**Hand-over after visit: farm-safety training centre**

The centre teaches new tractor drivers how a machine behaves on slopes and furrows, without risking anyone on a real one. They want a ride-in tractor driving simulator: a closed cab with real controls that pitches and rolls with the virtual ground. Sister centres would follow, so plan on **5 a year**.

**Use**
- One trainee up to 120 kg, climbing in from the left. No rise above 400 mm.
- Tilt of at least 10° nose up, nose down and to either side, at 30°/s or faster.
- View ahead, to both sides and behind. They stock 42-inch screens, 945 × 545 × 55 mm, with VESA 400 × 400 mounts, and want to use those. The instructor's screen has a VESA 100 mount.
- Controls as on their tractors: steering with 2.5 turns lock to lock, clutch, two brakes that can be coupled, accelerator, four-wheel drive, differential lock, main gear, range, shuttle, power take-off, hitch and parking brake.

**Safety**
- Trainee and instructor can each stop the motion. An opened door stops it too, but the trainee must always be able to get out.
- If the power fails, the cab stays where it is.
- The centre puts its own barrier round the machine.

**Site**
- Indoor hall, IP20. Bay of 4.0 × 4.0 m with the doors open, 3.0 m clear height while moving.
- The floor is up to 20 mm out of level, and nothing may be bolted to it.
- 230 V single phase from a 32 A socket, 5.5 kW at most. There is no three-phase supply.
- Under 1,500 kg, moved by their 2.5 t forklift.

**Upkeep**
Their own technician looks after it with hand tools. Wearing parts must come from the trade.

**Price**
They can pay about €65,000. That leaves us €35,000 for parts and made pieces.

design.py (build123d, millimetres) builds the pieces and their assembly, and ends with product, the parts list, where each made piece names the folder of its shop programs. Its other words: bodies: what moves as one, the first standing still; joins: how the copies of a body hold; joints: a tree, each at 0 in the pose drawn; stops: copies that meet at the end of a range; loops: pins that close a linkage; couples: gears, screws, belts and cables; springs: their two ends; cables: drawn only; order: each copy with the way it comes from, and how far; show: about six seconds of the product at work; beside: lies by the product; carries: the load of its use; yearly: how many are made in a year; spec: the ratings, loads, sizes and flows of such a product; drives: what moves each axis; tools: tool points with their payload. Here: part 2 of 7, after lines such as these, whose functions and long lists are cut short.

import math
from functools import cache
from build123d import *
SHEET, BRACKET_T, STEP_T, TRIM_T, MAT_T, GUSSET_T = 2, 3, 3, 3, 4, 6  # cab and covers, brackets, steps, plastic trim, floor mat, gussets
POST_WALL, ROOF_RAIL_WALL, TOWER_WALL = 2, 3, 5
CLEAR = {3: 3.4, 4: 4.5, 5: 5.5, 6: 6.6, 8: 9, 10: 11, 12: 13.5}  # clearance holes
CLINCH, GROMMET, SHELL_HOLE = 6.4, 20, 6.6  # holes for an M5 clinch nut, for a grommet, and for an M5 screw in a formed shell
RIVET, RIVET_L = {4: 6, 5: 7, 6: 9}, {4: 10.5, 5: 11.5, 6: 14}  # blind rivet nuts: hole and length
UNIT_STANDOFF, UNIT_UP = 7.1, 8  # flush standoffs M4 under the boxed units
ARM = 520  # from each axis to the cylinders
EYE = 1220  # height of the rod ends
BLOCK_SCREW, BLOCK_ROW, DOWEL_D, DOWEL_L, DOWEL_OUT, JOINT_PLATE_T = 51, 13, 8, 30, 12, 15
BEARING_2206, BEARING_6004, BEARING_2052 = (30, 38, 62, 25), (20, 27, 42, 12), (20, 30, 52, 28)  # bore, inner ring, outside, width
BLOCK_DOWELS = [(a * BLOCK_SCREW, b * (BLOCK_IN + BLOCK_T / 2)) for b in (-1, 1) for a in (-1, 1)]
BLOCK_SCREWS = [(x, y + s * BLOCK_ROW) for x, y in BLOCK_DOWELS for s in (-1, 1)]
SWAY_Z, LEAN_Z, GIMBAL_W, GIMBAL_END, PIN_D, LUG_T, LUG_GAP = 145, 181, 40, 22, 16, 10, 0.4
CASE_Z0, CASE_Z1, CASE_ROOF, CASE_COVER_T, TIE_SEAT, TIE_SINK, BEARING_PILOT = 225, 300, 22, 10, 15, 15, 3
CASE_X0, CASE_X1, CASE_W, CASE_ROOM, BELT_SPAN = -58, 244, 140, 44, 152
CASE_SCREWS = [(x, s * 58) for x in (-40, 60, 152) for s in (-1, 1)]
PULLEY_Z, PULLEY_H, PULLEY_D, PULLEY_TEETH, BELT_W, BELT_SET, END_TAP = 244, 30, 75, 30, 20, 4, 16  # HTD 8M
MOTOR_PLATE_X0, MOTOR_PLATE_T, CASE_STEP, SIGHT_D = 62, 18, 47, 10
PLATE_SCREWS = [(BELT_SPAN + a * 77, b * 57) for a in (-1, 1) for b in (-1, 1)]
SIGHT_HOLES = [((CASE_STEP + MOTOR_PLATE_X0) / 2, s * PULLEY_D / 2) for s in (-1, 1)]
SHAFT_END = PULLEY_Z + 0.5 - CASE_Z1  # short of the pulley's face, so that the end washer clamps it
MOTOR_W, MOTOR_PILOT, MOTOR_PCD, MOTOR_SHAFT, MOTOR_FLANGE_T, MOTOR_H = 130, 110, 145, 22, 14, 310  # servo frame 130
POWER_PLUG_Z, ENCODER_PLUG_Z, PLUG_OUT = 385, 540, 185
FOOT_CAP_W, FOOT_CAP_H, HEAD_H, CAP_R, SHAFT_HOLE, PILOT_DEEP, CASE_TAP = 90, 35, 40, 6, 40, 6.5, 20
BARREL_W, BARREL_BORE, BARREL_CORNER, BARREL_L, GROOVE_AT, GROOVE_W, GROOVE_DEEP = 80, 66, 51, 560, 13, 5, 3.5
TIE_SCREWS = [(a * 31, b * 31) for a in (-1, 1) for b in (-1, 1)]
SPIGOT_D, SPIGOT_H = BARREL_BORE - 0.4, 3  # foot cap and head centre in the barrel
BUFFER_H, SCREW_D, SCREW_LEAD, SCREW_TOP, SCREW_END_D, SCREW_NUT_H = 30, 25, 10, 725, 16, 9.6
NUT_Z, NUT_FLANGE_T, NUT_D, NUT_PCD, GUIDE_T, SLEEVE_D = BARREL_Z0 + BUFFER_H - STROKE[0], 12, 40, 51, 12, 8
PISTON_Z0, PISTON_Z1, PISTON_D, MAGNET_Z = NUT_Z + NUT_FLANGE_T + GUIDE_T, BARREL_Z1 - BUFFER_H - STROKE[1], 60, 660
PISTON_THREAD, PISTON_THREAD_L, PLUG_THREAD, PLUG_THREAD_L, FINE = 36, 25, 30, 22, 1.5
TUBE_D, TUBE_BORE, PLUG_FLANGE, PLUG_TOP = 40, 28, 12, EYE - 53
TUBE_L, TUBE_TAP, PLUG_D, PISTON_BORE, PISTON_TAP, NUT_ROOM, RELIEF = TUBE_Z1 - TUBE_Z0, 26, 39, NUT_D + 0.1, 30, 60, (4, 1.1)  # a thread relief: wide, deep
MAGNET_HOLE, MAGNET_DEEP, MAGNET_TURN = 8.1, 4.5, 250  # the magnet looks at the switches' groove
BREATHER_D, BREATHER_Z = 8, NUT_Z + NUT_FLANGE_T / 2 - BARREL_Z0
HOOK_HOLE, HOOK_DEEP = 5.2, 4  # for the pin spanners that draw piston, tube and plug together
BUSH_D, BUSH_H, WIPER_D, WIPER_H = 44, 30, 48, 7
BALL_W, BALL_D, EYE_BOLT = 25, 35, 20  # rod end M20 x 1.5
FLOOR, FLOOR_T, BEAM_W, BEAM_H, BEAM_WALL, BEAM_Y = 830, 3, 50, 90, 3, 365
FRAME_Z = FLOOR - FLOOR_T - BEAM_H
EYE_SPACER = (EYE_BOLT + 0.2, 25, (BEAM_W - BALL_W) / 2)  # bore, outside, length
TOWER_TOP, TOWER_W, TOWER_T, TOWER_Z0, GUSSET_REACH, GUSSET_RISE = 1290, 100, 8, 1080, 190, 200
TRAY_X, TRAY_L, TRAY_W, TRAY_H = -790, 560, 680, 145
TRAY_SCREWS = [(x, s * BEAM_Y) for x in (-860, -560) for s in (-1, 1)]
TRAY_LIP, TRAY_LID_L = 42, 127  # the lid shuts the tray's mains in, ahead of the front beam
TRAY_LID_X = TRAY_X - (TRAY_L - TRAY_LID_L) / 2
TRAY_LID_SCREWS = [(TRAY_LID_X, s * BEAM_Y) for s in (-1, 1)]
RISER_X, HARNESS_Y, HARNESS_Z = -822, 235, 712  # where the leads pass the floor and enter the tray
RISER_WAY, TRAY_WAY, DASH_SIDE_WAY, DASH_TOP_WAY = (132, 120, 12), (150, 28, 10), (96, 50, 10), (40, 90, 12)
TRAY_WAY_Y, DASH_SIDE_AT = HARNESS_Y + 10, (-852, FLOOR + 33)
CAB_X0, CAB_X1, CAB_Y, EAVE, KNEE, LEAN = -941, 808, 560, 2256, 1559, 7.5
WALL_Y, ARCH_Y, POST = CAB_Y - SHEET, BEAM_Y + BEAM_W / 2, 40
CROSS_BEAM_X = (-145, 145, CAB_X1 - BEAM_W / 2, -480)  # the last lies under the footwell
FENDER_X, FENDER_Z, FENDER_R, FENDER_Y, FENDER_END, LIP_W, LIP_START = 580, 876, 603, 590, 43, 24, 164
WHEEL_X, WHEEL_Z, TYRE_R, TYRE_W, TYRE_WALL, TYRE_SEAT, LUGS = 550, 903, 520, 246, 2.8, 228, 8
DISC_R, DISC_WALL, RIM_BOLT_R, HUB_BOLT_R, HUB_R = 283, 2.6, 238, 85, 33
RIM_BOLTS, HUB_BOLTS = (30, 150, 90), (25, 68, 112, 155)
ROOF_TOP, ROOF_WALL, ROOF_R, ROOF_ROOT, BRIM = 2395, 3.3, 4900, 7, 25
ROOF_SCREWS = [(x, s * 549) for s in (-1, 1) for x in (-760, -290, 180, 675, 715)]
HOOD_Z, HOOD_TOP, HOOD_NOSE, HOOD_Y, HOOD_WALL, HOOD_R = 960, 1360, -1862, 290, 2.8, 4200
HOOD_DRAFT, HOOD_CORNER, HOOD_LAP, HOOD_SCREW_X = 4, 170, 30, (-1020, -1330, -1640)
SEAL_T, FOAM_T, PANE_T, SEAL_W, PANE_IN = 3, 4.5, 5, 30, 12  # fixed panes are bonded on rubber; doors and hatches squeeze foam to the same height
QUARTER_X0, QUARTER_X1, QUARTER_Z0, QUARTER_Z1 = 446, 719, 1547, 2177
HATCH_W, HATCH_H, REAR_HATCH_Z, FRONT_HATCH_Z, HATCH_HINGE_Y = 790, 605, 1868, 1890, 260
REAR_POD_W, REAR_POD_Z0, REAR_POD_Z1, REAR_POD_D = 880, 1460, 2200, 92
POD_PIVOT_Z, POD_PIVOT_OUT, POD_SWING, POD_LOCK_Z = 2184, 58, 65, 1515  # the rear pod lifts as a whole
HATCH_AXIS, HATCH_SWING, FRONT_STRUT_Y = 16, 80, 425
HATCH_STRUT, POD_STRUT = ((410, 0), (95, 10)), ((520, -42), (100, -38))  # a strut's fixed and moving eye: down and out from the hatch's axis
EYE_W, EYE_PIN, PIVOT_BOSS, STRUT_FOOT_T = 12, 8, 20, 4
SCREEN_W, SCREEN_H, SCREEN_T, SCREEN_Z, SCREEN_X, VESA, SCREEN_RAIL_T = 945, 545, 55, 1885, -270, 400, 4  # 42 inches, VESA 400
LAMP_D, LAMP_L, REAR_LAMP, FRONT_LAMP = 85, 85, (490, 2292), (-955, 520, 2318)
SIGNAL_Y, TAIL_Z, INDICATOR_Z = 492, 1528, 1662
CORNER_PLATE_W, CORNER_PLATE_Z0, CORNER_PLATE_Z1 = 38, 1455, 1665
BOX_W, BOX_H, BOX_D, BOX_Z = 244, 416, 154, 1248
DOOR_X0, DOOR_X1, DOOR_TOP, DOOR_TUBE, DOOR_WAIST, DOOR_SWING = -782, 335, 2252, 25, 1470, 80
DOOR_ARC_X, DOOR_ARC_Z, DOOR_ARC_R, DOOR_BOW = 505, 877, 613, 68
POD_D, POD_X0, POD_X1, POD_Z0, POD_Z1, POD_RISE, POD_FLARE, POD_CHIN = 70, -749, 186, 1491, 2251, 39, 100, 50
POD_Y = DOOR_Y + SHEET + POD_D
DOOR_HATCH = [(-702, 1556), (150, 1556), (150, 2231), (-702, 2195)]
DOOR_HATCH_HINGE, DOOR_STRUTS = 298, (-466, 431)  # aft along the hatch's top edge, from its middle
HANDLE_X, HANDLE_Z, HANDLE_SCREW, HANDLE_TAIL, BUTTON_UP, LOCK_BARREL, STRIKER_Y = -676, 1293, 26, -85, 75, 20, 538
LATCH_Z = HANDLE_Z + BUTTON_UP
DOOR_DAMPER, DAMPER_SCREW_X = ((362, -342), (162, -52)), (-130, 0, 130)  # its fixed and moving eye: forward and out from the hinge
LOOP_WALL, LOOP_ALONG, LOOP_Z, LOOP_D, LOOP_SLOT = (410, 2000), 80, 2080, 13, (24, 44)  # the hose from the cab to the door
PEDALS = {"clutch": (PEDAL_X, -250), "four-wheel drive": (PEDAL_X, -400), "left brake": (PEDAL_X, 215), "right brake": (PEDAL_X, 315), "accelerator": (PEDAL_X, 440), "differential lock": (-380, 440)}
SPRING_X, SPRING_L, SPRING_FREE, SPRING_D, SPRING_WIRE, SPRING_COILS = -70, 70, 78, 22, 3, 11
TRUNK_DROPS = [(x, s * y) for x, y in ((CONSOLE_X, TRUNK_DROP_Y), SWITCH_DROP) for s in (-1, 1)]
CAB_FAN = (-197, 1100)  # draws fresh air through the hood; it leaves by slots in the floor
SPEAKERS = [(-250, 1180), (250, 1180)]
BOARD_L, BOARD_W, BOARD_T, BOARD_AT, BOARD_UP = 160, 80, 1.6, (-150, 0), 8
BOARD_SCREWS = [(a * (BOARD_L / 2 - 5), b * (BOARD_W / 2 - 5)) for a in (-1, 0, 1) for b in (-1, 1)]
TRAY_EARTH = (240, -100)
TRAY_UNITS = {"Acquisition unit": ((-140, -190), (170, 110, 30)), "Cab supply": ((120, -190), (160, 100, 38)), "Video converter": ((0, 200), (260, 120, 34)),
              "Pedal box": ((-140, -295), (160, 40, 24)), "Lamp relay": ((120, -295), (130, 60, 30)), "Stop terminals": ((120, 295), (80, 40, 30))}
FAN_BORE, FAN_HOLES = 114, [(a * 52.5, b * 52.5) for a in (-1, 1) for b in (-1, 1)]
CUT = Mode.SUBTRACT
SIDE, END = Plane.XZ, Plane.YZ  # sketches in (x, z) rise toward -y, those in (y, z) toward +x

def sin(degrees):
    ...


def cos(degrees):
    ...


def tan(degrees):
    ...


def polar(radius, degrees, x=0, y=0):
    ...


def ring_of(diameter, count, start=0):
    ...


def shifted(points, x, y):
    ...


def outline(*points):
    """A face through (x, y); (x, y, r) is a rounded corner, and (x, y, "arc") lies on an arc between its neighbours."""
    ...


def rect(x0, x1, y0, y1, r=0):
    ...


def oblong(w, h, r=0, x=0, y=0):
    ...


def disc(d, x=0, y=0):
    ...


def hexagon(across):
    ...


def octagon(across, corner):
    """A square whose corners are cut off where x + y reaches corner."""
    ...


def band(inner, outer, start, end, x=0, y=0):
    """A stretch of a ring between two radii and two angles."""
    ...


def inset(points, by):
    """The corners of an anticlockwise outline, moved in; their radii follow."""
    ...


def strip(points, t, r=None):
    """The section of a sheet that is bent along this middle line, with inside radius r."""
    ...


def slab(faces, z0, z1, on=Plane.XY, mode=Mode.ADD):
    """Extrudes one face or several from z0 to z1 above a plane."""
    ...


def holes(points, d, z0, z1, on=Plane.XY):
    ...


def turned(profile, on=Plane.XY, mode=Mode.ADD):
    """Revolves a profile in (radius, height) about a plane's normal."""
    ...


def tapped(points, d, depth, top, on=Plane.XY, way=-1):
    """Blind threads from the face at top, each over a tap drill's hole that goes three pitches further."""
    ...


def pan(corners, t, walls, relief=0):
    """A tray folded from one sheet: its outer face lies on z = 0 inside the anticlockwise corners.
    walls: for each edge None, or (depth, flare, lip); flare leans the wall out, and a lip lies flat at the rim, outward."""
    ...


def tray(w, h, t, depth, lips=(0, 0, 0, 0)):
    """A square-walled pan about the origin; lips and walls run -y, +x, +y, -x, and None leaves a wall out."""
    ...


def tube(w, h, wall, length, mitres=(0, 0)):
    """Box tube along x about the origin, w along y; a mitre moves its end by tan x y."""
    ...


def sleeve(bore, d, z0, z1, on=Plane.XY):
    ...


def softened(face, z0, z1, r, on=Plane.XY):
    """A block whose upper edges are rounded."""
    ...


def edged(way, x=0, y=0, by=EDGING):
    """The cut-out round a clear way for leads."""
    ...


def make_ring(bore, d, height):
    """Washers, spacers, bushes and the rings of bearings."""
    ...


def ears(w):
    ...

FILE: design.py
@cache
def make_cover_lug():
    top = CASE_Z0 - CASE_COVER_T - LEAN_Z
    with BuildPart() as part:
        slab(outline((-17, 0), (0, -17, "arc"), (17, 0), (26, top), (-26, top)), 0, LUG_T)
        holes([(0, 0)], PIN_D, 0, LUG_T)
    return part.part


def case_outline():
    return rect(CASE_X0, CASE_X1, -CASE_W / 2, CASE_W / 2, 8)


def case_room():
    return rect(-CASE_ROOM, BELT_SPAN + CASE_ROOM, -CASE_ROOM, CASE_ROOM, 12)


def motor_plate_outline():
    return rect(MOTOR_PLATE_X0, 2 * BELT_SPAN - MOTOR_PLATE_X0, -CASE_W / 2, CASE_W / 2, 8)


def motor_seat():
    return disc(MOTOR_PILOT + 0.05, BELT_SPAN)


def plate_slots():
    r = CLEAR[8] / 2
    return [outline(*shifted([(-BELT_SET, -r), (BELT_SET, -r), (BELT_SET + r, 0, "arc"), (BELT_SET, r), (-BELT_SET, r), (-BELT_SET - r, 0, "arc")], *at)) for at in PLATE_SCREWS]


MOTOR_SCREWS = ring_of(MOTOR_PCD, 4, 45)


@cache
def make_case_cover():
    with BuildPart() as part:
        slab(case_outline(), 0, CASE_COVER_T)
        holes(CASE_SCREWS, CLEAR[8], 0, CASE_COVER_T)
    return part.part


@cache
def make_belt_case():
    """The screw's bearing centres the foot cap on it; both runs of the belt are seen, and sounded for tension, through the sight holes."""
    top = CASE_Z1 - CASE_Z0
    with BuildPart() as part:
        slab(case_outline(), 0, top)
        slab(case_room(), 0, top - CASE_ROOF, mode=CUT)
        slab(rect(CASE_STEP, CASE_X1, -CASE_W / 2, CASE_W / 2), top - MOTOR_PLATE_T, top, mode=CUT)
        holes([(0, 0), (BELT_SPAN, 0)], SHAFT_HOLE, 0, top)
        holes([(0, 0)], BEARING_2052[2], top - BEARING_PILOT, top)
        holes(SIGHT_HOLES, SIGHT_D, top - CASE_ROOF, top)
        holes(TIE_SCREWS, CLEAR[8], top - CASE_ROOF, top)
        holes(TIE_SCREWS, TIE_SINK, top - CASE_ROOF, top - TIE_SEAT)
        tapped(PLATE_SCREWS, 8, CASE_TAP, top - MOTOR_PLATE_T)
        tapped(CASE_SCREWS, 8, CASE_TAP, 0, way=1)
    return part.part


@cache
def make_motor_plate():
    """Carries the motor, and slides BELT_SET each way; a jack bolt in its edge pushes it off the case's step to tension the belt."""
    with BuildPart() as part:
        slab(motor_plate_outline(), 0, MOTOR_PLATE_T)
        slab(motor_seat(), MOTOR_PLATE_T - PILOT_DEEP, MOTOR_PLATE_T, mode=CUT)
        slab([disc(SHAFT_HOLE, BELT_SPAN), *plate_slots()], 0, MOTOR_PLATE_T, mode=CUT)
        holes(shifted(MOTOR_SCREWS, BELT_SPAN, 0), 8, 0, MOTOR_PLATE_T)
        tapped([(0, MOTOR_PLATE_T / 2)], 6, CASE_TAP, MOTOR_PLATE_X0, END, 1)
    return part.part


def spigot(on):
    r = SPIGOT_D / 2
    turned([(0, 0), (r, 0), (r, SPIGOT_H - 0.8), (r - 0.8, SPIGOT_H), (0, SPIGOT_H)], on)


@cache
def make_foot_cap():
    seat, width, top = BEARING_2052[2], BEARING_2052[3] - BEARING_PILOT, FOOT_CAP_H + SPIGOT_H
    with BuildPart() as part:
        slab(oblong(FOOT_CAP_W, FOOT_CAP_W, CAP_R), 0, FOOT_CAP_H)
        spigot(Plane.XY.offset(FOOT_CAP_H))
        turned([(0, 0), (seat / 2 + 0.5, 0), (seat / 2, 0.5), (seat / 2, width), (SHAFT_HOLE / 2, width), (SHAFT_HOLE / 2, top), (0, top)], mode=CUT)
        holes(TIE_SCREWS, CLEAR[8], 0, FOOT_CAP_H)
    return part.part


def barrel_section():
    """The extrusion's outside, with two switch grooves a face, and its eight-sided bore."""
    w, g, floor = BARREL_W / 2, GROOVE_W / 2, BARREL_W / 2 - GROOVE_DEEP
    side = [(w, 4 - w), *[p for at in (-GROOVE_AT, GROOVE_AT) for p in ((w, at - g), (floor, at - g), (floor, at + g), (w, at + g))], (w, w - 4)]
    return [(x * c - y * s, x * s + y * c) for c, s in ((1, 0), (0, 1), (-1, 0), (0, -1)) for x, y in side], octagon(BARREL_BORE, BARREL_CORNER)


@cache
def make_barrel():
    outside, bore = barrel_section()
    with BuildPart() as part:
        slab(outline(*outside), 0, BARREL_L)
        slab(outline(*bore), 0, BARREL_L, mode=CUT)
        tapped(TIE_SCREWS, 8, 24, BARREL_L)
        tapped(TIE_SCREWS, 8, 24, 0, way=1)
        holes([(0, BREATHER_Z)], BREATHER_D, -BARREL_W / 2, -BARREL_BORE / 2, END)
    return part.part


@cache
def make_breather():
    """Lets the air past that the rod moves. With the cab level, its hole faces the ball nut's grease nipple."""
    r = BREATHER_D / 2
    with BuildPart() as part:
        turned([(0, -6), (r, -6), (r, 3), (r + 1, 3), (r, 9), (0, 9)])
        slab(hexagon(13), 0, 3)
    return part.part


@cache
def make_cylinder_head():
    with BuildPart() as part:
        slab(oblong(BARREL_W, BARREL_W, CAP_R), 0, HEAD_H)
        spigot(-Plane.XY)
        holes([(0, 0)], BUSH_D, -SPIGOT_H, HEAD_H)
        holes([(0, 0)], WIPER_D, HEAD_H - WIPER_H, HEAD_H)
        holes(TIE_SCREWS, CLEAR[8], 0, HEAD_H)
    return part.part


@cache
def make_buffer():
    return make_ring(41, PISTON_D, BUFFER_H - SPIGOT_H)


@cache
def make_ball_screw():
    """25 x 10, its end machined for bearing, lock nut and keyed pulley; z = 0 is the top of the belt case."""
    shoulder, neck, end, r = BEARING_2052[3] - BEARING_PILOT, -BEARING_PILOT - 10, PULLEY_Z - CASE_Z1, SCREW_END_D / 2
    with BuildPart() as part:
        turned([(0, SHAFT_END), (r, SHAFT_END), (r, end + PULLEY_H), (9.5, end + PULLEY_H), (9.5, neck), (10, neck), (10, shoulder), (SCREW_D / 2, shoulder), (SCREW_D / 2, SCREW_TOP - CASE_Z1), (0, SCREW_TOP - CASE_Z1)])
        slab(rect(0, r + 1.4, -2.5, 2.5), end + 2, end + PULLEY_H - 2)
        holes([(0, 0)], 6, SHAFT_END, SHAFT_END + END_TAP)
    return part.part


@cache
def make_screw_nut():
    """Self-locking slotted nut; its face bears on the inner ring alone."""
    with BuildPart() as part:
        turned([(10, 0), (16, 0), (16, SCREW_NUT_H - 2), (14, SCREW_NUT_H), (10, SCREW_NUT_H)])
        slab([Rot(0, 0, a) * rect(14.2, 17, -2, 2) for a in range(0, 360, 90)], 0, SCREW_NUT_H, mode=CUT)
    return part.part


NUT_SCREWS = ring_of(NUT_PCD, 4, 45)


@cache
def make_ball_nut():
    """A flush funnel nipple in the flange's rim leads grease to the balls."""
    with BuildPart() as part:
        sleeve(SCREW_D + 0.1, 62, 0, NUT_FLANGE_T)
        sleeve(SCREW_D + 0.1, NUT_D, 0, 80)
        holes(NUT_SCREWS, CLEAR[5], 0, NUT_FLANGE_T)
        holes(NUT_SCREWS, 9.5, 0, 5.5)
        turned([(0, 0), (1, 0), (1, 28), (3, 31), (0, 31)], Plane((0, 0, NUT_FLANGE_T / 2), z_dir=(-1, 0, 0)), CUT)
    return part.part


@cache
def make_piston_guide():
    """Keeps the nut from turning; steel sleeves carry the screws' clamp and the thrust through it."""
    with BuildPart() as part:
        slab(outline(*inset(octagon(BARREL_BORE, BARREL_CORNER), 0.35)), 0, GUIDE_T)
        holes([(0, 0)], NUT_D + 0.3, 0, GUIDE_T)
        holes(NUT_SCREWS, SLEEVE_D, 0, GUIDE_T)
    return part.part


MAGNET = Plane((*polar(PISTON_D / 2 - MAGNET_DEEP, MAGNET_TURN), MAGNET_Z - PISTON_Z0), z_dir=(*polar(1, MAGNET_TURN), 0))  # the floor of its pocket


def hook_hole(d, z):
    """A blind hole for a pin spanner, in a round of diameter d."""
    r = HOOK_HOLE / 2
    turned([(0, -0.6 * r), (r, 0), (r, HOOK_DEEP), (0, HOOK_DEEP)], Plane((0, d / 2 - HOOK_DEEP, z), z_dir=(0, 1, 0)), CUT)


@cache
def make_piston():
    top, r, bore, screw, core = PISTON_Z1 - PISTON_Z0, PISTON_D / 2, PISTON_BORE / 2, PISTON_THREAD / 2, (PISTON_THREAD - FINE) / 2
    with BuildPart() as part:
        turned([(bore, 0), (r - 0.5, 0), (r, 0.5), (r, top - 0.5), (r - 0.5, top), (screw, top), (screw, top - PISTON_TAP), (core, top - PISTON_TAP), (core, NUT_ROOM), (bore, NUT_ROOM)])
        tapped(NUT_SCREWS, 5, 15, 0, way=1)
        turned([(0, -0.3 * MAGNET_HOLE), (MAGNET_HOLE / 2, 0), (MAGNET_HOLE / 2, MAGNET_DEEP), (0, MAGNET_DEEP)], MAGNET, CUT)
        hook_hole(PISTON_D, top / 2)
    return part.part


@cache
def make_thrust_tube():
    top, r, screw = TUBE_L, TUBE_D / 2 - 0.025, PISTON_THREAD / 2
    with BuildPart() as part:
        turned([(TUBE_BORE / 2, 0), (screw - 1, 0), (screw, 1), (screw, PISTON_THREAD_L - RELIEF[0]), (screw - RELIEF[1], PISTON_THREAD_L - RELIEF[0]), (screw - RELIEF[1], PISTON_THREAD_L), (r, PISTON_THREAD_L), (r, top),
                (PLUG_THREAD / 2, top), (PLUG_THREAD / 2, top - TUBE_TAP), ((PLUG_THREAD - FINE) / 2, top - TUBE_TAP), ((PLUG_THREAD - FINE) / 2, top - TUBE_TAP - 6), (TUBE_BORE / 2, top - TUBE_TAP - 6)])
    return part.part


@cache
def make_tube_plug():
    r, screw = PLUG_D / 2, PLUG_THREAD / 2
    with BuildPart() as part:
        turned([(10, -PLUG_THREAD_L), (screw - 1, -PLUG_THREAD_L), (screw, 1 - PLUG_THREAD_L), (screw, -RELIEF[0]), (screw - RELIEF[1], -RELIEF[0]), (screw - RELIEF[1], 0), (r, 0), (r, PLUG_FLANGE), (10, PLUG_FLANGE)])
        hook_hole(PLUG_D, PLUG_FLANGE / 2)
    return part.part


@cache
def make_rod_end():
    """Its eye lies about the x axis."""
    with BuildPart() as part:
        slab(disc(50), -9, 9, END)
        turned([(0, -78), (10, -78), (10, -30), (8.5, -20), (0, -20)])
        Sphere(BALL_D / 2 + 0.03, mode=CUT)
    return part.part


@cache
def make_rod_end_ball():
    lip, w = math.sqrt(BALL_D**2 - BALL_W**2) / 2, BALL_W / 2
    with BuildPart() as part:
        turned([(EYE_BOLT / 2 + 0.03, -w), (lip, -w), (BALL_D / 2, 0, "arc"), (lip, w), (EYE_BOLT / 2 + 0.03, w)], END)
    return part.part


@cache
def make_eye_spacer():
    return make_ring(*EYE_SPACER)


@cache
def make_servomotor():
    """The flange lies on z = 0; brake and encoder sit under the rear cap, and both angled plugs face +x."""
    w, body = MOTOR_W / 2, MOTOR_H - 50
    with BuildPart() as part:
        slab(oblong(MOTOR_W, MOTOR_W, 8), 0, MOTOR_FLANGE_T)
        slab(disc(MOTOR_PILOT), -6, 0)
        slab(outline(*octagon(MOTOR_W - 4, 88)), MOTOR_FLANGE_T, body)
        slab(outline(*octagon(MOTOR_W, 90)), body - 70, body)
        softened(disc(120), body, MOTOR_H, 10)
        for z, d in ((POWER_PLUG_Z - CASE_Z1, 34), (ENCODER_PLUG_Z - CASE_Z1, 26)):
            slab(oblong(d + 10, d + 10, 4, 0, z), w - 5, w + 16, END)
            slab(disc(d, 0, z), w, w + 70, END)
            slab(disc(d - 10, 0, z), w, PLUG_OUT, END)
        holes(MOTOR_SCREWS, CLEAR[8], 0, MOTOR_FLANGE_T)
        turned([(0, -6), (12.55, -6), (12.55, 29.95), (35.5, 29.95), (35.5, 170.05), (0, 170.05)], mode=CUT)
    return part.part


@cache
def make_motor_rotor():
    end, r = PULLEY_Z - CASE_Z1, MOTOR_SHAFT / 2
    with BuildPart() as part:
        turned([(0, SHAFT_END), (r, SHAFT_END), (r, end + PULLEY_H), (12.5, end + PULLEY_H), (12.5, 30), (35, 30), (35, 170), (0, 170)])
        slab(rect(0, r + 2.5, -3, 3), end + 2, end + PULLEY_H - 2)
        holes([(0, 0)], 6, SHAFT_END, SHAFT_END + END_TAP)
    return part.part


@cache
def make_pulley(bore, key, flanges=(3, PULLEY_H - 4.5)):
    with BuildPart() as part:
        slab(disc(PULLEY_D), 0, PULLEY_H)
        holes(ring_of(PULLEY_D - 1.6, PULLEY_TEETH), 5.2, 0, PULLEY_H)
        for z in flanges:
            slab(disc(PULLEY_D + 7), z, z + 1.5)
        holes([(0, 0)], bore, 0, PULLEY_H)
        slab(rect(0, bore / 2 + key / 2 - 0.2, -key / 2, key / 2), 0, PULLEY_H, mode=CUT)
    return part.part


@cache
def make_toothed_belt():
    """544-8M-20, drawn without its teeth"""
    with BuildPart() as part:
        with BuildSketch():
            with Locations((BELT_SPAN / 2, 0)):
                SlotCenterToCenter(BELT_SPAN, PULLEY_D + 4.6)
                SlotCenterToCenter(BELT_SPAN, PULLEY_D + 0.04, mode=CUT)
        extrude(amount=BELT_W)
    return part.part


@cache
def make_limit_switch():
    with BuildPart() as part:
        slab(oblong(GROOVE_W, 36), 0, GROOVE_DEEP)
        softened(oblong(9, 36, 2), GROOVE_DEEP, 11, 1.5)
    return part.part


# ---------------------------------------------------------------- moving frame

FENDER_FOOT = FENDER_X - FENDER_R
SILL_L = FENDER_FOOT - CAB_X0 - BEAM_W


@cache
def make_long_beam():
    length = CAB_X1 - CAB_X0 - BEAM_W
    with BuildPart() as part:
        tube(BEAM_W, BEAM_H, BEAM_WALL, length)
        holes([(x - CAB_X1 + length / 2, 0) for x, _ in TRAY_SCREWS[::2]], RIVET[6], -BEAM_H / 2, BEAM_WALL - BEAM_H / 2)
    return part.part


@cache
def make_front_beam():
    with BuildPart() as part:
        tube(BEAM_W, BEAM_H, BEAM_WALL, 2 * CAB_Y)
    return part.part


@cache
def make_cross_beam():
    with BuildPart() as part:
        tube(BEAM_W, BEAM_H, BEAM_WALL, 2 * BEAM_Y - BEAM_W)
    return part.part


@cache
def make_tower_beam():
    """The cross beam between the towers"""
    with BuildPart() as part:
        tube(BEAM_W, BEAM_H, TOWER_WALL, 2 * BEAM_Y - BEAM_W)
    return part.part


@cache
def make_sill():
    with BuildPart() as part:
        tube(BEAM_W, BEAM_H, BEAM_WALL, SILL_L)
    return part.part


@cache
def make_sill_stub():
    with BuildPart() as part:
        tube(BEAM_W, BEAM_H, BEAM_WALL, CAB_Y - BEAM_W - ARCH_Y)
    return part.part


@cache
def make_hood_beam():
    with BuildPart() as part:
        tube(POST, POST, POST_WALL, CAB_X0 - HOOD_NOSE - HOOD_CORNER)
    return part.part


@cache
def make_centre_plate():
    with BuildPart() as part:
        slab(oblong(2 * CROSS_BEAM_X[1] - BEAM_W, 300, 4), 0, JOINT_PLATE_T)
        holes([p[::-1] for p in BLOCK_SCREWS], 10, 0, JOINT_PLATE_T)
        holes([p[::-1] for p in BLOCK_DOWELS], DOWEL_D, 0, JOINT_PLATE_T)
    return part.part


@cache
def make_tower_post():
    """Stands on the beams, through the floor."""
    with BuildPart() as part:
        tube(TOWER_W, BEAM_W, TOWER_WALL, TOWER_TOP - FLOOR + FLOOR_T)
    return part.part


@cache
def make_tower_gusset():
    """Laps the sides of post and tower beam, and leads the rod's moment from one into the other"""
    low, heel = FRAME_Z - FLOOR + 16, 16 - BEAM_W
    with BuildPart() as part:
        slab(outline((8, low), (GUSSET_REACH, low, 20), (GUSSET_REACH, -12, 20), (TOWER_W - BEAM_W - 16, GUSSET_RISE, 10), (heel, GUSSET_RISE, 10), (heel, 5), (8, 5, 4)), 0, GUSSET_T)
    return part.part


@cache
def make_tower_plate():
    """One cheek of the fork that holds a rod end, about its eye"""
    heel, wall, low, top = ARCH_Y - TOWER_W - ARM + 16, ARCH_Y - ARM, TOWER_Z0 - EYE, TOWER_TOP - EYE - 10
    with BuildPart() as part:
        slab(outline((heel, low), (wall + 10, low), (-45, -32, 30), (36, -32, 30), (36, 32, 30), (wall + 10, top), (heel, top)), 0, TOWER_T)
        holes([(0, 0)], EYE_BOLT + 0.5, 0, TOWER_T)
    return part.part


@cache
def make_floor():
    foot, inner = FENDER_FOOT + SHEET, ARCH_Y + SHEET
    with BuildPart() as part:
        slab(outline((CAB_X0, -CAB_Y), (foot, -CAB_Y), (foot, -inner), (CAB_X1, -inner), (CAB_X1, inner), (foot, inner), (foot, CAB_Y), (CAB_X0, CAB_Y)), 0, FLOOR_T)
        slab([oblong(BEAM_W + 2 * GUSSET_T + 2, 2 * (BEAM_W + GUSSET_REACH + 2), 0, ARM, s * ARCH_Y) for s in (-1, 1)], 0, FLOOR_T, mode=CUT)  # round the towers
        slab(edged(RISER_WAY, RISER_X), 0, FLOOR_T, mode=CUT)
        holes(TRUNK_DROPS, GROMMET, 0, FLOOR_T)
        slab([oblong(7, 150, 3.4, x, y) for x in range(580, 721, 20) for y in (-90, 90)], 0, FLOOR_T, mode=CUT)  # the cab's air leaves behind the seat
        holes([(x + SPRING_X, y) for x, y in PEDALS.values()], RIVET[6], 0, FLOOR_T)
    return part.part


@cache
def make_floor_mat():
    with BuildPart() as part:
        slab(rect(-550, -250, -500, 360, 20), 0, MAT_T)
    return part.part


@cache
def make_equipment_tray():
    with BuildPart() as part:
        tray(TRAY_L, TRAY_W, SHEET, TRAY_H, (TRAY_LIP, 0, TRAY_LIP, 0))
        holes(shifted(TRAY_LID_SCREWS, -TRAY_X, 0), RIVET[5], SHEET, TRAY_H)
        holes(shifted(TRAY_SCREWS, -TRAY_X, 0), CLEAR[6], SHEET, TRAY_H)
        holes([p for at, size in TRAY_UNITS.values() for p in shifted(ears(size[0]), *at)], UNIT_STANDOFF, 0, SHEET)
        holes(shifted(BOARD_SCREWS, *BOARD_AT), 4.2, 0, SHEET)
        slab([edged(TRAY_WAY, s * TRAY_WAY_Y, HARNESS_Z - FRAME_Z + TRAY_H) for s in (-1, 1)], TRAY_L / 2 - SHEET, TRAY_L / 2, END, CUT)
        holes([TRAY_EARTH], CLINCH, 0, SHEET)
        slab([oblong(8, 90, 3.9, x, 0) for x in range(60, 221, 20)], 0, SHEET, mode=CUT)  # vents
    return part.part


@cache
def make_tray_lid():
    with BuildPart() as part:
        slab(oblong(TRAY_LID_L, TRAY_W + 2 * TRAY_LIP, 6), 0, SHEET)
        holes(shifted(TRAY_LID_SCREWS, -TRAY_LID_X, 0), CLEAR[5], 0, SHEET)
    return part.part


# ---------------------------------------------------------------- cab shell

CAB_TOP_X = CAB_X0 + (EAVE - KNEE) * tan(LEAN)
GAP_X0, GAP_X1, GAP_TOP = DOOR_X0 + DOOR_TUBE, DOOR_X1 - DOOR_TUBE, EAVE - POST
QUARTER = [(QUARTER_X0, QUARTER_Z0, 40), (QUARTER_X1, QUARTER_Z0, 40), (QUARTER_X1, QUARTER_Z1, 40), (QUARTER_X0, QUARTER_Z1, 40)]
QUARTER_CLIPS = [(QUARTER_X1, 1605), (QUARTER_X1, 2105)]
HATCH = [(a * HATCH_W / 2, b * HATCH_H / 2, 30) for a, b in ((-1, -1), (1, -1), (1, 1), (-1, 1))]
CLIP_SCREW = 14  # from the edge of a seal to the screws of a fitting
HINGE_SCREWS, KEEPER_SCREWS, STRUT_FOOT_SCREWS = [(s * 24, CLIP_SCREW) for s in (-1, 1)], [(s * 21, CLIP_SCREW) for s in (-1, 1)], [(6, s * 23) for s in (-1, 1)]
LEAF_SCREWS, PADDLE_SCREWS, BRACKET_SCREWS = [(s * 20, -42) for s in (-1, 1)], [(s * 40, -78) for s in (-1, 1)], [(76, s * 12) for s in (-1, 1)]  # through the pane
POD_STRUT_Y = REAR_POD_W / 2 + PIVOT_BOSS + EYE_W / 2
SIGNAL_SCREW = 62


def arch(x, r=FENDER_R):
    """Height of the fender at x."""
    return FENDER_Z + math.sqrt(r**2 - (x - FENDER_X) ** 2)


def door_edge(r, x):
    """From the floor up the door's curved edge, at radius r, as far as x."""
    top = DOOR_ARC_Z + math.sqrt(r**2 - (x - DOOR_ARC_X) ** 2)
    return [(DOOR_ARC_X - r, FLOOR), (DOOR_ARC_X - r, DOOR_ARC_Z), (*polar(r, 145, DOOR_ARC_X, DOOR_ARC_Z), "arc"), (x, top)]


def beside_struts(struts, down, screws):
    """The screws of a fitting that reaches inward from each strut."""
    return [(u - math.copysign(x, u), y - down) for u in struts for x, y in screws]


def hatch_holes(hinge, struts, in_pane=False):
    """Screws of a hatch's hinges and struts, in its wall or in its pane, from the middle of its top edge."""
    hinges = [p for s in (-1, 1) for p in shifted(LEAF_SCREWS if in_pane else HINGE_SCREWS, s * hinge, 0)]
    return hinges + beside_struts(struts, HATCH_STRUT[in_pane][0], BRACKET_SCREWS if in_pane else STRUT_FOOT_SCREWS)


def latch_holes(x, z, in_pane=False):
    return [(x + a, z - b) for a, b in (PADDLE_SCREWS if in_pane else KEEPER_SCREWS)]


def front_hatch_holes(in_pane=False):
    return shifted(hatch_holes(HATCH_HINGE_Y, (-FRONT_STRUT_Y, FRONT_STRUT_Y), in_pane), 0, HATCH_H / 2) + latch_holes(0, -HATCH_H / 2, in_pane)


def ends_of(points, half):
    """The two screws of each upright fitting."""
    return [(x, z + s * half) for x, z in points for s in (-1, 1)]


@cache
def make_side_wall():
    with BuildPart() as part:
        slab(outline((CAB_X0, FLOOR), (GAP_X0, FLOOR), (GAP_X0, GAP_TOP, 10), (GAP_X1, GAP_TOP, 10), *door_edge(DOOR_ARC_R + DOOR_TUBE, GAP_X1)[::-1],
                     (FENDER_FOOT, FLOOR), (FENDER_FOOT, FENDER_Z), (FENDER_X, FENDER_Z + FENDER_R, "arc"), (CAB_X1, arch(CAB_X1)), (CAB_X1, EAVE), (CAB_TOP_X, EAVE), (CAB_X0, KNEE)), 0, SHEET)
        slab(outline(*inset(QUARTER, SEAL_W)), 0, SHEET, mode=CUT)
        holes(shifted(QUARTER_CLIPS, CLIP_SCREW, 0), RIVET[4], 0, SHEET)
        holes([LOOP_WALL], GROMMET, 0, SHEET)
        holes([(785, z) for z in (1735, 1773, 1811, 1975)], 9, 0, SHEET)  # plug welds to the rear post
    return part.part


FRONT = Plane((CAB_X0, 0, KNEE), (0, -1, 0), (-cos(LEAN), 0, sin(LEAN)))  # outside of the leaning front, from its knee


def up_front(z):
    return (z - KNEE) / cos(LEAN)


FRONT_LEADS, REAR_LEADS = [(-s * 470, up_front(2180)) for s in (-1, 1)], [(s * REAR_LAMP[0], 2170) for s in (-1, 1)]  # to the work lamps


@cache
def make_front_wall():
    t = SHEET / 2
    top = FRONT.from_local_coords((0, up_front(EAVE) - 0.3, -t))
    with BuildPart() as part:
        slab(strip([(CAB_X0 + t, FLOOR), (CAB_X0 + t, KNEE - t * tan(LEAN / 2)), (top.X, top.Z)], SHEET), -WALL_Y, WALL_Y, SIDE)
        slab(outline(*shifted(inset(HATCH, SEAL_W), 0, up_front(FRONT_HATCH_Z))), -3, 1, FRONT, CUT)
        holes(shifted(front_hatch_holes(), 0, up_front(FRONT_HATCH_Z)) + ends_of([(s * SIGNAL_Y, up_front(INDICATOR_Z)) for s in (-1, 1)], SIGNAL_SCREW), RIVET[4], -3, 1, FRONT)
        holes([(s * SIGNAL_Y, up_front(INDICATOR_Z)) for s in (-1, 1)], 12, -3, 1, FRONT)
        holes(FRONT_LEADS, GROMMET, -3, 1, FRONT)
        holes([CAB_FAN], FAN_BORE, CAB_X0, CAB_X0 + SHEET, END)
        holes(shifted(FAN_HOLES, *CAB_FAN), CLEAR[4], CAB_X0, CAB_X0 + SHEET, END)
    return part.part


@cache
def make_rear_wall():
    step = math.ceil(arch(CAB_X1 - SHEET))
    with BuildPart() as part:
        slab(outline((-ARCH_Y, FLOOR), (ARCH_Y, FLOOR), (ARCH_Y, step), (WALL_Y, step), (WALL_Y, EAVE), (-WALL_Y, EAVE), (-WALL_Y, step), (-ARCH_Y, step)), 0, SHEET)
        slab(outline(*shifted(inset(HATCH, SEAL_W), 0, REAR_HATCH_Z)), 0, SHEET, mode=CUT)
        holes(ends_of([(s * SIGNAL_Y, TAIL_Z) for s in (-1, 1)], SIGNAL_SCREW), RIVET[4], 0, SHEET)
        holes(beside_struts((-POD_STRUT_Y, POD_STRUT_Y), POD_STRUT[0][0] - POD_PIVOT_Z, STRUT_FOOT_SCREWS) + latch_holes(0, POD_LOCK_Z + CLIP_SCREW), RIVET[4], 0, SHEET)
        holes([p for at in SPEAKERS for p in shifted(ears(110), *at)], UNIT_STANDOFF, 0, SHEET)
        holes(shifted(BOX_SCREWS, 0, BOX_Z), CLINCH, 0, SHEET)
        holes([(s * SIGNAL_Y, TAIL_Z) for s in (-1, 1)], 12, 0, SHEET)
        holes(REAR_LEADS, GROMMET, 0, SHEET)
        holes([(0, BOX_Z)], 50, 0, SHEET)
    return part.part


@cache
def make_arch_wall():
    """The inner wall of a wheel arch, which also closes the back of the half tyre."""
    top = polar(FENDER_R, FENDER_END + 18, FENDER_X, FENDER_Z)
    with BuildPart() as part:
        slab(outline((FENDER_FOOT, FLOOR), (CAB_X1, FLOOR), (CAB_X1 + 70, WHEEL_Z), (WHEEL_X + TYRE_R, WHEEL_Z), (*polar(TYRE_R, 25, WHEEL_X, WHEEL_Z), "arc"), polar(TYRE_R, 50, WHEEL_X, WHEEL_Z),
                     top, (FENDER_X, FENDER_Z + FENDER_R, "arc"), (FENDER_FOOT, FENDER_Z)), 0, SHEET)
        slab([oblong(TOWER_T + 1, TOWER_TOP - TOWER_Z0 - 8, 0, ARM + s * (BEAM_W + TOWER_T) / 2, (TOWER_TOP + TOWER_Z0) / 2 - 5) for s in (-1, 1)], 0, SHEET, mode=CUT)
    return part.part


@cache
def make_fender():
    inner, mid = FENDER_R - SHEET, (180 + FENDER_END) / 2
    with BuildPart() as part:
        slab(outline((-FENDER_R, FLOOR - FENDER_Z), (-FENDER_R, 0), (*polar(FENDER_R, mid), "arc"), polar(FENDER_R, FENDER_END), polar(inner, FENDER_END), (*polar(inner, mid), "arc"), (-inner, 0), (-inner, FLOOR - FENDER_Z)), 0, FENDER_Y - ARCH_Y - 2 * SHEET)
    return part.part


@cache
def make_fender_lip():
    with BuildPart() as part:
        slab(band(FENDER_R - LIP_W, FENDER_R, FENDER_END, LIP_START), 0, SHEET)
    return part.part


@cache
def make_front_post():
    with BuildPart() as part:
        tube(POST, POST, POST_WALL, GAP_TOP - FLOOR)
    return part.part


MIDDLE_POST_X, REAR_POST_X = GAP_X1 + POST / 2, CAB_X1 - SHEET - POST / 2
ROOF_RAIL_X0 = CAB_TOP_X + 4


def post_on_fender(x):
    """Length and mitre of a post that stands on the fender at x."""
    return round(GAP_TOP - arch(x) - 0.8), round(math.degrees(math.asin((x - FENDER_X) / FENDER_R)), 1)


@cache
def make_middle_post():
    length, mitre = post_on_fender(MIDDLE_POST_X)
    with BuildPart() as part:
        tube(POST, POST, POST_WALL, length, (mitre, 0))
    return part.part


@cache
def make_rear_post():
    length, mitre = post_on_fender(REAR_POST_X)
    with BuildPart() as part:
        tube(POST, POST, POST_WALL, length, (mitre, 0))
    return part.part


ROOF_RAIL_L = math.floor(CAB_X1 - SHEET - ROOF_RAIL_X0)
ROOF_RAIL_X = CAB_X1 - SHEET - ROOF_RAIL_L / 2


@cache
def make_roof_rail():
    """Drilled through its top for the roof's rivet nuts; the right one lies the same way, so both rows are drilled."""
    off = abs(ROOF_SCREWS[0][1]) - WALL_Y + POST / 2
    with BuildPart() as part:
        tube(POST, POST, ROOF_RAIL_WALL, ROOF_RAIL_L)
        holes([(x - ROOF_RAIL_X, math.copysign(off, y)) for x, y in ROOF_SCREWS], RIVET[5], POST / 2 - ROOF_RAIL_WALL - 1, POST / 2)
        holes([(x - ROOF_RAIL_X, 0) for x in DAMPER_SCREW_X], RIVET[6], -POST / 2, ROOF_RAIL_WALL - POST / 2)
    return part.part


@cache
def make_roof_bar():
    with BuildPart() as part:
        tube(POST, POST, POST_WALL, 2 * (WALL_Y - POST))
    return part.part


@cache
def make_screen_rail():
    with BuildPart() as part:
        slab(oblong(30, 650, 4), 0, SCREEN_RAIL_T)
        holes([(0, -VESA / 2), (0, VESA / 2)], CLEAR[6], 0, SCREEN_RAIL_T)
    return part.part


REAR_POD_Z = (REAR_POD_Z0 + REAR_POD_Z1) / 2

@cache
def make_rear_pod():
    with BuildPart() as part:
        tray(REAR_POD_W, REAR_POD_Z1 - REAR_POD_Z0, SHEET, REAR_POD_D - SEAL_T)
        slab(outline(*shifted(inset(HATCH, SEAL_W), 0, REAR_HATCH_Z - REAR_POD_Z)), 0, SHEET, mode=CUT)
        holes([(0, POD_LOCK_Z - REAR_POD_Z)], 22, 0, SHEET)
        holes([(z - REAR_POD_Z, 40) for z in (1795, 1885, 1975)], 12, -REAR_POD_W, REAR_POD_W, END)
    return part.part


@cache
def make_pod_lug():
    """About the pod's pivot, with the rear wall toward -x"""
    with BuildPart() as part:
        slab(outline((-POD_PIVOT_OUT, -45), (13, -10, 11), (13, 14, 11), (-POD_PIVOT_OUT, 4)), 0, LUG_T)
        holes([(0, 0)], EYE_PIN + 0.3, 0, LUG_T)
    return part.part


@cache
def make_corner_plate():
    """Stiffens the cab's rear corner beside the foot of the pod's strut."""
    with BuildPart() as part:
        slab(rect(CAB_X1 - CORNER_PLATE_W, CAB_X1, CORNER_PLATE_Z0, CORNER_PLATE_Z1, 5), 0, BRACKET_T)
    return part.part


@cache
def make_rear_visor():
    with BuildPart() as part:
        tray(800, 120, SHEET, 45)
    return part.part


BOX_SCREWS = [(s * (BOX_W / 2 + 13), z) for s in (-1, 1) for z in (-150, 150)]
SOCKET_Z = (-150, -50, 50)


@cache
def make_junction_box():
    with BuildPart() as part:
        tray(BOX_W, BOX_H, SHEET, BOX_D, (0, 26, 0, 26))
        holes(BOX_SCREWS, CLEAR[5], SHEET, BOX_D)
        holes([(0, z) for z in SOCKET_Z], 50, 0, SHEET)
        slab([oblong(70, 6, 2.9, 0, z) for z in range(125, 176, 12)], 0, SHEET, mode=CUT)  # vent
    return part.part


@cache
def make_box_socket():
    with BuildPart() as part:
        turned([(0, -30), (25, -30), (25, 0), (38, 0), (38, 6), (33, 10), (26, 10), (26, 4), (0, 4)])
    return part.part




def crowned(plan, rise, crest, along, across, draft, edge, wall, below=0):
    """A drafted block over a plan, less wall all round. Its top is crowned with the radii along and across, is highest at x = crest, and has a rounded edge."""
    sunk = wall / cos(draft) - below * tan(draft)
    sides = Solid.extrude_taper(Pos(0, 0, -below) * outline(*inset(plan, sunk)), (0, 0, below + rise + 5), draft)
    r, axis = across - wall, rise - along
    drop = r - math.sqrt(r**2 - 700**2)
    section = outline((-700, axis + 10), (700, axis + 10), (700, rise - wall - drop), (0, rise - wall, "arc"), (-700, rise - wall - drop))
    hub = Axis((crest, 0, axis), (0, 1, 0))
    top = Solid.revolve((END.offset(crest) * section).rotate(hub, -20), 40, hub)
    block = (sides & top).solid()
    return block.fillet(edge - wall, block.faces().sort_by(lambda f: f.center().Z)[-1].edges())


ROOF_X0, ROOF_X1, ROOF_Y = CAB_TOP_X - 6, CAB_X1 - 1, CAB_Y + 2


@cache
def roof_body(wall):
    x0, x1, y = ROOF_X0 + 12, ROOF_X1 - 14, ROOF_Y - BRIM - 1
    return crowned([(x0, -y, 50), (x1, -y, 50), (x1, y, 50), (x0, y, 50)], ROOF_TOP - EAVE, -60, ROOF_R, 30000, 4, 20, wall)


@cache
def make_roof():
    with BuildPart() as part:
        add(roof_body(0))
        slab(rect(ROOF_X0, ROOF_X1, -ROOF_Y, ROOF_Y), 0, ROOF_WALL)
        fillet([edge for edge in part.edges().filter_by_position(Axis.Z, ROOF_WALL - 0.01, ROOF_WALL + 0.01) if edge.distance_to(roof_body(0)) < 0.01], ROOF_ROOT)
        add(roof_body(ROOF_WALL), mode=CUT)
        fillet(part.faces().sort_by(Axis.Z)[0].inner_wires()[0].edges(), ROOF_ROOT + ROOF_WALL)
        holes(ROOF_SCREWS, SHELL_HOLE, 0, ROOF_WALL)
    return part.part


HOOD_X1 = CAB_X0 - 1


@cache
def hood_body(wall):
    """It runs on below and past the cab's front, where the shell is trimmed."""
    x1, r = CAB_X0 + 260, HOOD_CORNER
    return crowned([(HOOD_NOSE, -HOOD_Y, r), (x1, -HOOD_Y, r), (x1, HOOD_Y, r), (HOOD_NOSE, HOOD_Y, r)], HOOD_TOP - HOOD_Z, CAB_X0 + 60, HOOD_R, 1600, HOOD_DRAFT, 110, wall, 15)


def hood_flank(s, z):
    """The outside of the hood's left (-1) or right (1) wall, z above its lower edge."""
    return Plane((0, s * (HOOD_Y - z * tan(HOOD_DRAFT)), z), (1, 0, 0), (0, s * cos(HOOD_DRAFT), sin(HOOD_DRAFT)))


HOOD_SCREWS = [(x, 0) for x in HOOD_SCREW_X]


@cache
def make_hood():
    with BuildPart() as part:
        add(hood_body(0))
        add(hood_body(HOOD_WALL), mode=CUT)
        slab(rect(HOOD_NOSE - 10, HOOD_X1, -HOOD_Y - 10, HOOD_Y + 10), 0, HOOD_TOP, mode=Mode.INTERSECT)
        for s in (-1, 1):
            holes(HOOD_SCREWS, SHELL_HOLE, -4, 1, hood_flank(s, HOOD_LAP / 2))
    return part.part


@cache
def make_hood_base():
    """The hood's lower half with its grille, upside down; its walls lean as the hood's do, which laps over them"""
    depth, within = HOOD_Z + HOOD_LAP - FLOOR + FLOOR_T, HOOD_LAP * tan(HOOD_DRAFT) + HOOD_WALL / cos(HOOD_DRAFT) + 0.02
    x0, y, cut = HOOD_NOSE + within, HOOD_Y - within, HOOD_CORNER - within
    wall = (depth, depth * tan(HOOD_DRAFT), 0)
    with BuildPart() as part:
        pan([(x0 + cut, -y), (HOOD_X1, -y), (HOOD_X1, y), (x0 + cut, y), (x0, y - cut), (x0, cut - y)], SHEET, [wall, None, wall, wall, wall, wall], 2)
        slab(rect(x0 + 150, HOOD_X1 - 90, 90 - y, y - 90, 40), 0, SHEET, mode=CUT)
        for s in (-1, 1):
            holes(HOOD_SCREWS, CLINCH, -6, 0, Plane(Pos(0, 0, HOOD_LAP) * Rot(180, 0, 0) * hood_flank(s, HOOD_LAP / 2).location))
        slab([oblong(14, 70, 6.9, at, 95) for at in range(-90, 91, 30)], x0 - 15, x0 + 3, END, CUT)
    return part.part


@cache
def make_hood_vent():
    with BuildPart() as part:
        slab(outline((-140, -38, 8), (118, -30, 8), (140, 34, 8), (-110, 14, 14)), 0, TRIM_T)
        slab([outline((-112, z - 3), (104, z + 3), (108, z + 10), (-106, z + 3)) for z in (-22, -6)], 0, TRIM_T, mode=CUT)
    return part.part


TYRE_SHOULDER = (418, TYRE_W - 8)


@cache
def tyre_body(wall):
    """A whole tyre about z, lying on its back, less wall all round; lugs stand on its sloping shoulder."""
    profile = [(-50, -50), (TYRE_R + 2, -50), (TYRE_R - 8, TYRE_W - 52, 16), (*TYRE_SHOULDER, 30), (350, TYRE_W + 3, 120), (DISC_R + 14, TYRE_W - 6, 10), (DISC_R + 5, TYRE_SEAT, 6), (-50, TYRE_SEAT)]
    lug = [(428, -30, 16), (498, -18, 16), (498, 38, 16), (428, 20, 16)]
    with BuildPart() as part:
        turned([(max(r, 0), max(z, -10), radius) for r, z, radius in inset(profile, wall)])
        block = Solid.extrude_taper(Pos(0, 0, TYRE_W - 60) * outline(*inset(lug, wall)), (0, 0, 58 - wall), 6)
        block = block.fillet(8.5 - wall, block.edges().group_by(Axis.Z)[-1])
        add([block.rotate(Axis.Z, (k + 0.5) * 180 / LUGS - 1) for k in range(LUGS)])
        shoulder = max(part.faces(), key=lambda face: len(face.inner_wires()))
        fillet([edge for root in shoulder.inner_wires() for edge in root.edges()], 4 + wall)
    return part.part


WHEEL_BOLTS = [polar(RIM_BOLT_R, a) for a in RIM_BOLTS] + [polar(HUB_BOLT_R, a) for a in HUB_BOLTS]


@cache
def make_half_tyre():
    with BuildPart() as part:
        add(tyre_body(0))
        add(tyre_body(TYRE_WALL), mode=CUT)
        slab(rect(-600, 600, 0, 600), 0, 300, mode=Mode.INTERSECT)
        holes(WHEEL_BOLTS, CLEAR[8], 0, TYRE_W)
    return part.part


@cache
def disc_body(wall):
    """A whole wheel disc about z: a raised rim, a channel for the rim bolts, a dish, and a flat round the hub."""
    t = DISC_WALL
    profile = [(-50, -50), (DISC_R + 4, -50), (DISC_R - 3, 20, 8), (258, 20, 8), (253, t, 5), (223, t, 5), (214, 14, 12), (110, t, 60), (-50, t)]
    with BuildPart() as part:
        turned([(max(r, 0), max(z, -10), radius) for r, z, radius in inset(profile, wall)])
    return part.part


@cache
def make_wheel_disc():
    with BuildPart() as part:
        add(disc_body(0))
        add(disc_body(DISC_WALL), mode=CUT)
        slab(rect(-300, 300, 0, 300), 0, 30, mode=Mode.INTERSECT)
        holes(WHEEL_BOLTS, CLEAR[8], 0, 30)
        holes([(0, 0)], 2 * HUB_R, 0, 30)
    return part.part


TYRE_GAP, DISC_Z = 0.5, TYRE_SEAT + 0.08
STAY_D, STAY_L = 20, TYRE_GAP + TYRE_SEAT - TYRE_WALL


@cache
def make_wheel_stay():
    with BuildPart() as part:
        slab(disc(STAY_D), 0, STAY_L)
        tapped([(0, 0)], 8, 18, STAY_L)
    return part.part


# ---------------------------------------------------------------- doors

LOW_WINDOW = [(-592, 892, 55), (-168, 892, 55), (-168, 1150, 420), (36, 1350, 50), (36, 1418, 45), (-586, 1418, 55)]
POD = [(POD_X0, POD_Z0), (POD_X1, POD_Z0), (POD_X1, POD_Z1 + POD_RISE), (POD_X0, POD_Z1)]
DOOR_PANE = [(*p, 10) for p in DOOR_HATCH]
DOOR_LATCH_AT = ((DOOR_HATCH[0][0] + DOOR_HATCH[1][0]) / 2, DOOR_HATCH[0][1])
HANDLE_SCREWS = ends_of([(0, BUTTON_UP)], HANDLE_SCREW) + [(0, HANDLE_TAIL)]
DOOR_HATCH_TOP = (DOOR_LATCH_AT[0], (DOOR_HATCH[2][1] + DOOR_HATCH[3][1]) / 2)
DOOR_HATCH_SLANT = math.degrees(math.atan2(DOOR_HATCH[2][1] - DOOR_HATCH[3][1], DOOR_HATCH[2][0] - DOOR_HATCH[3][0]))
POD_SLOPE = math.degrees(math.atan2(POD_D, POD_FLARE))
LOOP_X, LOOP_Y = polar(LOOP_ALONG, -POD_SLOPE, POD_X1, POD_Y)


def door_hatch_holes(in_pane=False):
    slanted = [polar(v, DOOR_HATCH_SLANT + 90, *polar(u, DOOR_HATCH_SLANT, *DOOR_HATCH_TOP)) for u, v in hatch_holes(DOOR_HATCH_HINGE, DOOR_STRUTS, in_pane)]
    return slanted + latch_holes(*DOOR_LATCH_AT, in_pane)


@cache
def make_door_skin():
    with BuildPart() as part:
        slab(outline((DOOR_X0, FLOOR), *door_edge(DOOR_ARC_R, DOOR_X1), (DOOR_X1, DOOR_TOP), (POD_X1 + POD_FLARE + 4, POD_Z1 + POD_RISE + 6), (DOOR_X0, DOOR_TOP)), 0, SHEET)
        slab([outline(*inset(LOW_WINDOW, SEAL_W)), oblong(SCREEN_W + 3, SCREEN_H + 6, 4, SCREEN_X, SCREEN_Z)], 0, SHEET, mode=CUT)
        holes(shifted(HANDLE_SCREWS, HANDLE_X, HANDLE_Z), CLEAR[5], 0, SHEET)
        holes([(HANDLE_X, LATCH_Z)], LOCK_BARREL + 1, 0, SHEET)
    return part.part


@cache
def make_right_pod():
    """The housing of a door's monitor: its underside and its rear wall slope back to the skin."""
    rear = Plane((POD_X1, 0, 0), (0, 1, 0), (POD_D, 0, -POD_FLARE))
    with BuildPart() as part:
        pan(POD, SHEET, [(POD_D, POD_CHIN, 0), (POD_D, POD_FLARE, 0), (POD_D, 0, 0), (POD_D, 0, 0)])
        slab(outline(*inset(DOOR_PANE, SEAL_W)), 0, SHEET, mode=CUT)
        holes(door_hatch_holes(), RIVET[4], 0, SHEET)
        slab(oblong(*LOOP_SLOT, 10, LOOP_Z, LOOP_ALONG), -4, 2, rear, CUT)
    return part.part


@cache
def make_left_pod():
    with BuildPart() as part:
        add(make_right_pod())
        mirror(about=Plane.XY, mode=Mode.REPLACE)
    return part.part


@cache
def make_pod_grommet():
    """Its slanted spout grips the door's hose, clear of the sheet."""
    way, along = (*LOOP_SLOT, 10), Plane((0, 0, 0), z_dir=(0, cos(POD_SLOPE), sin(POD_SLOPE)))
    with BuildPart() as part:
        slab(disc(LOOP_D + 7), 0, 45, along)
        slab(oblong(60, 120), -20, 0, mode=CUT)
        slab(edged(way, by=4), 0, 3)
        slab(oblong(*way), -SHEET, 0)
        slab(edged(way), -SHEET - 2, -SHEET)
        holes([(0, 0)], LOOP_D + 0.4, -30, 45, along)
    return part.part


DOOR_TUBES = {  # length, and where the middle lies in (x, z); the first two stand upright
    "Door stile": (DOOR_TOP - FLOOR, (DOOR_X0 + DOOR_TUBE / 2, (DOOR_TOP + FLOOR) / 2)),
    "Hinge stile": (DOOR_TOP - DOOR_WAIST, (DOOR_X1 - DOOR_TUBE / 2, (DOOR_TOP + DOOR_WAIST) / 2)),
    "Door rail": (GAP_X1 - GAP_X0, ((GAP_X0 + GAP_X1) / 2, DOOR_TOP - DOOR_TUBE / 2)),
    "Door sill": (DOOR_ARC_X - DOOR_ARC_R - DOOR_TUBE - GAP_X0, ((DOOR_ARC_X - DOOR_ARC_R - DOOR_TUBE + GAP_X0) / 2, FLOOR + DOOR_TUBE / 2)),
}
DOOR_WALL = 1.5


def door_tube(name):
    with BuildPart() as part:
        tube(DOOR_TUBE, DOOR_TUBE, DOOR_WALL, DOOR_TUBES[name][0])
    return part.part


@cache
def make_door_stile():
    return door_tube("Door stile")


@cache
def make_hinge_stile():
    return door_tube("Hinge stile")


@cache
def make_door_rail():
    return door_tube("Door rail")


@cache
def make_door_sill():
    return door_tube("Door sill")


BOW_R = DOOR_ARC_R + DOOR_TUBE / 2
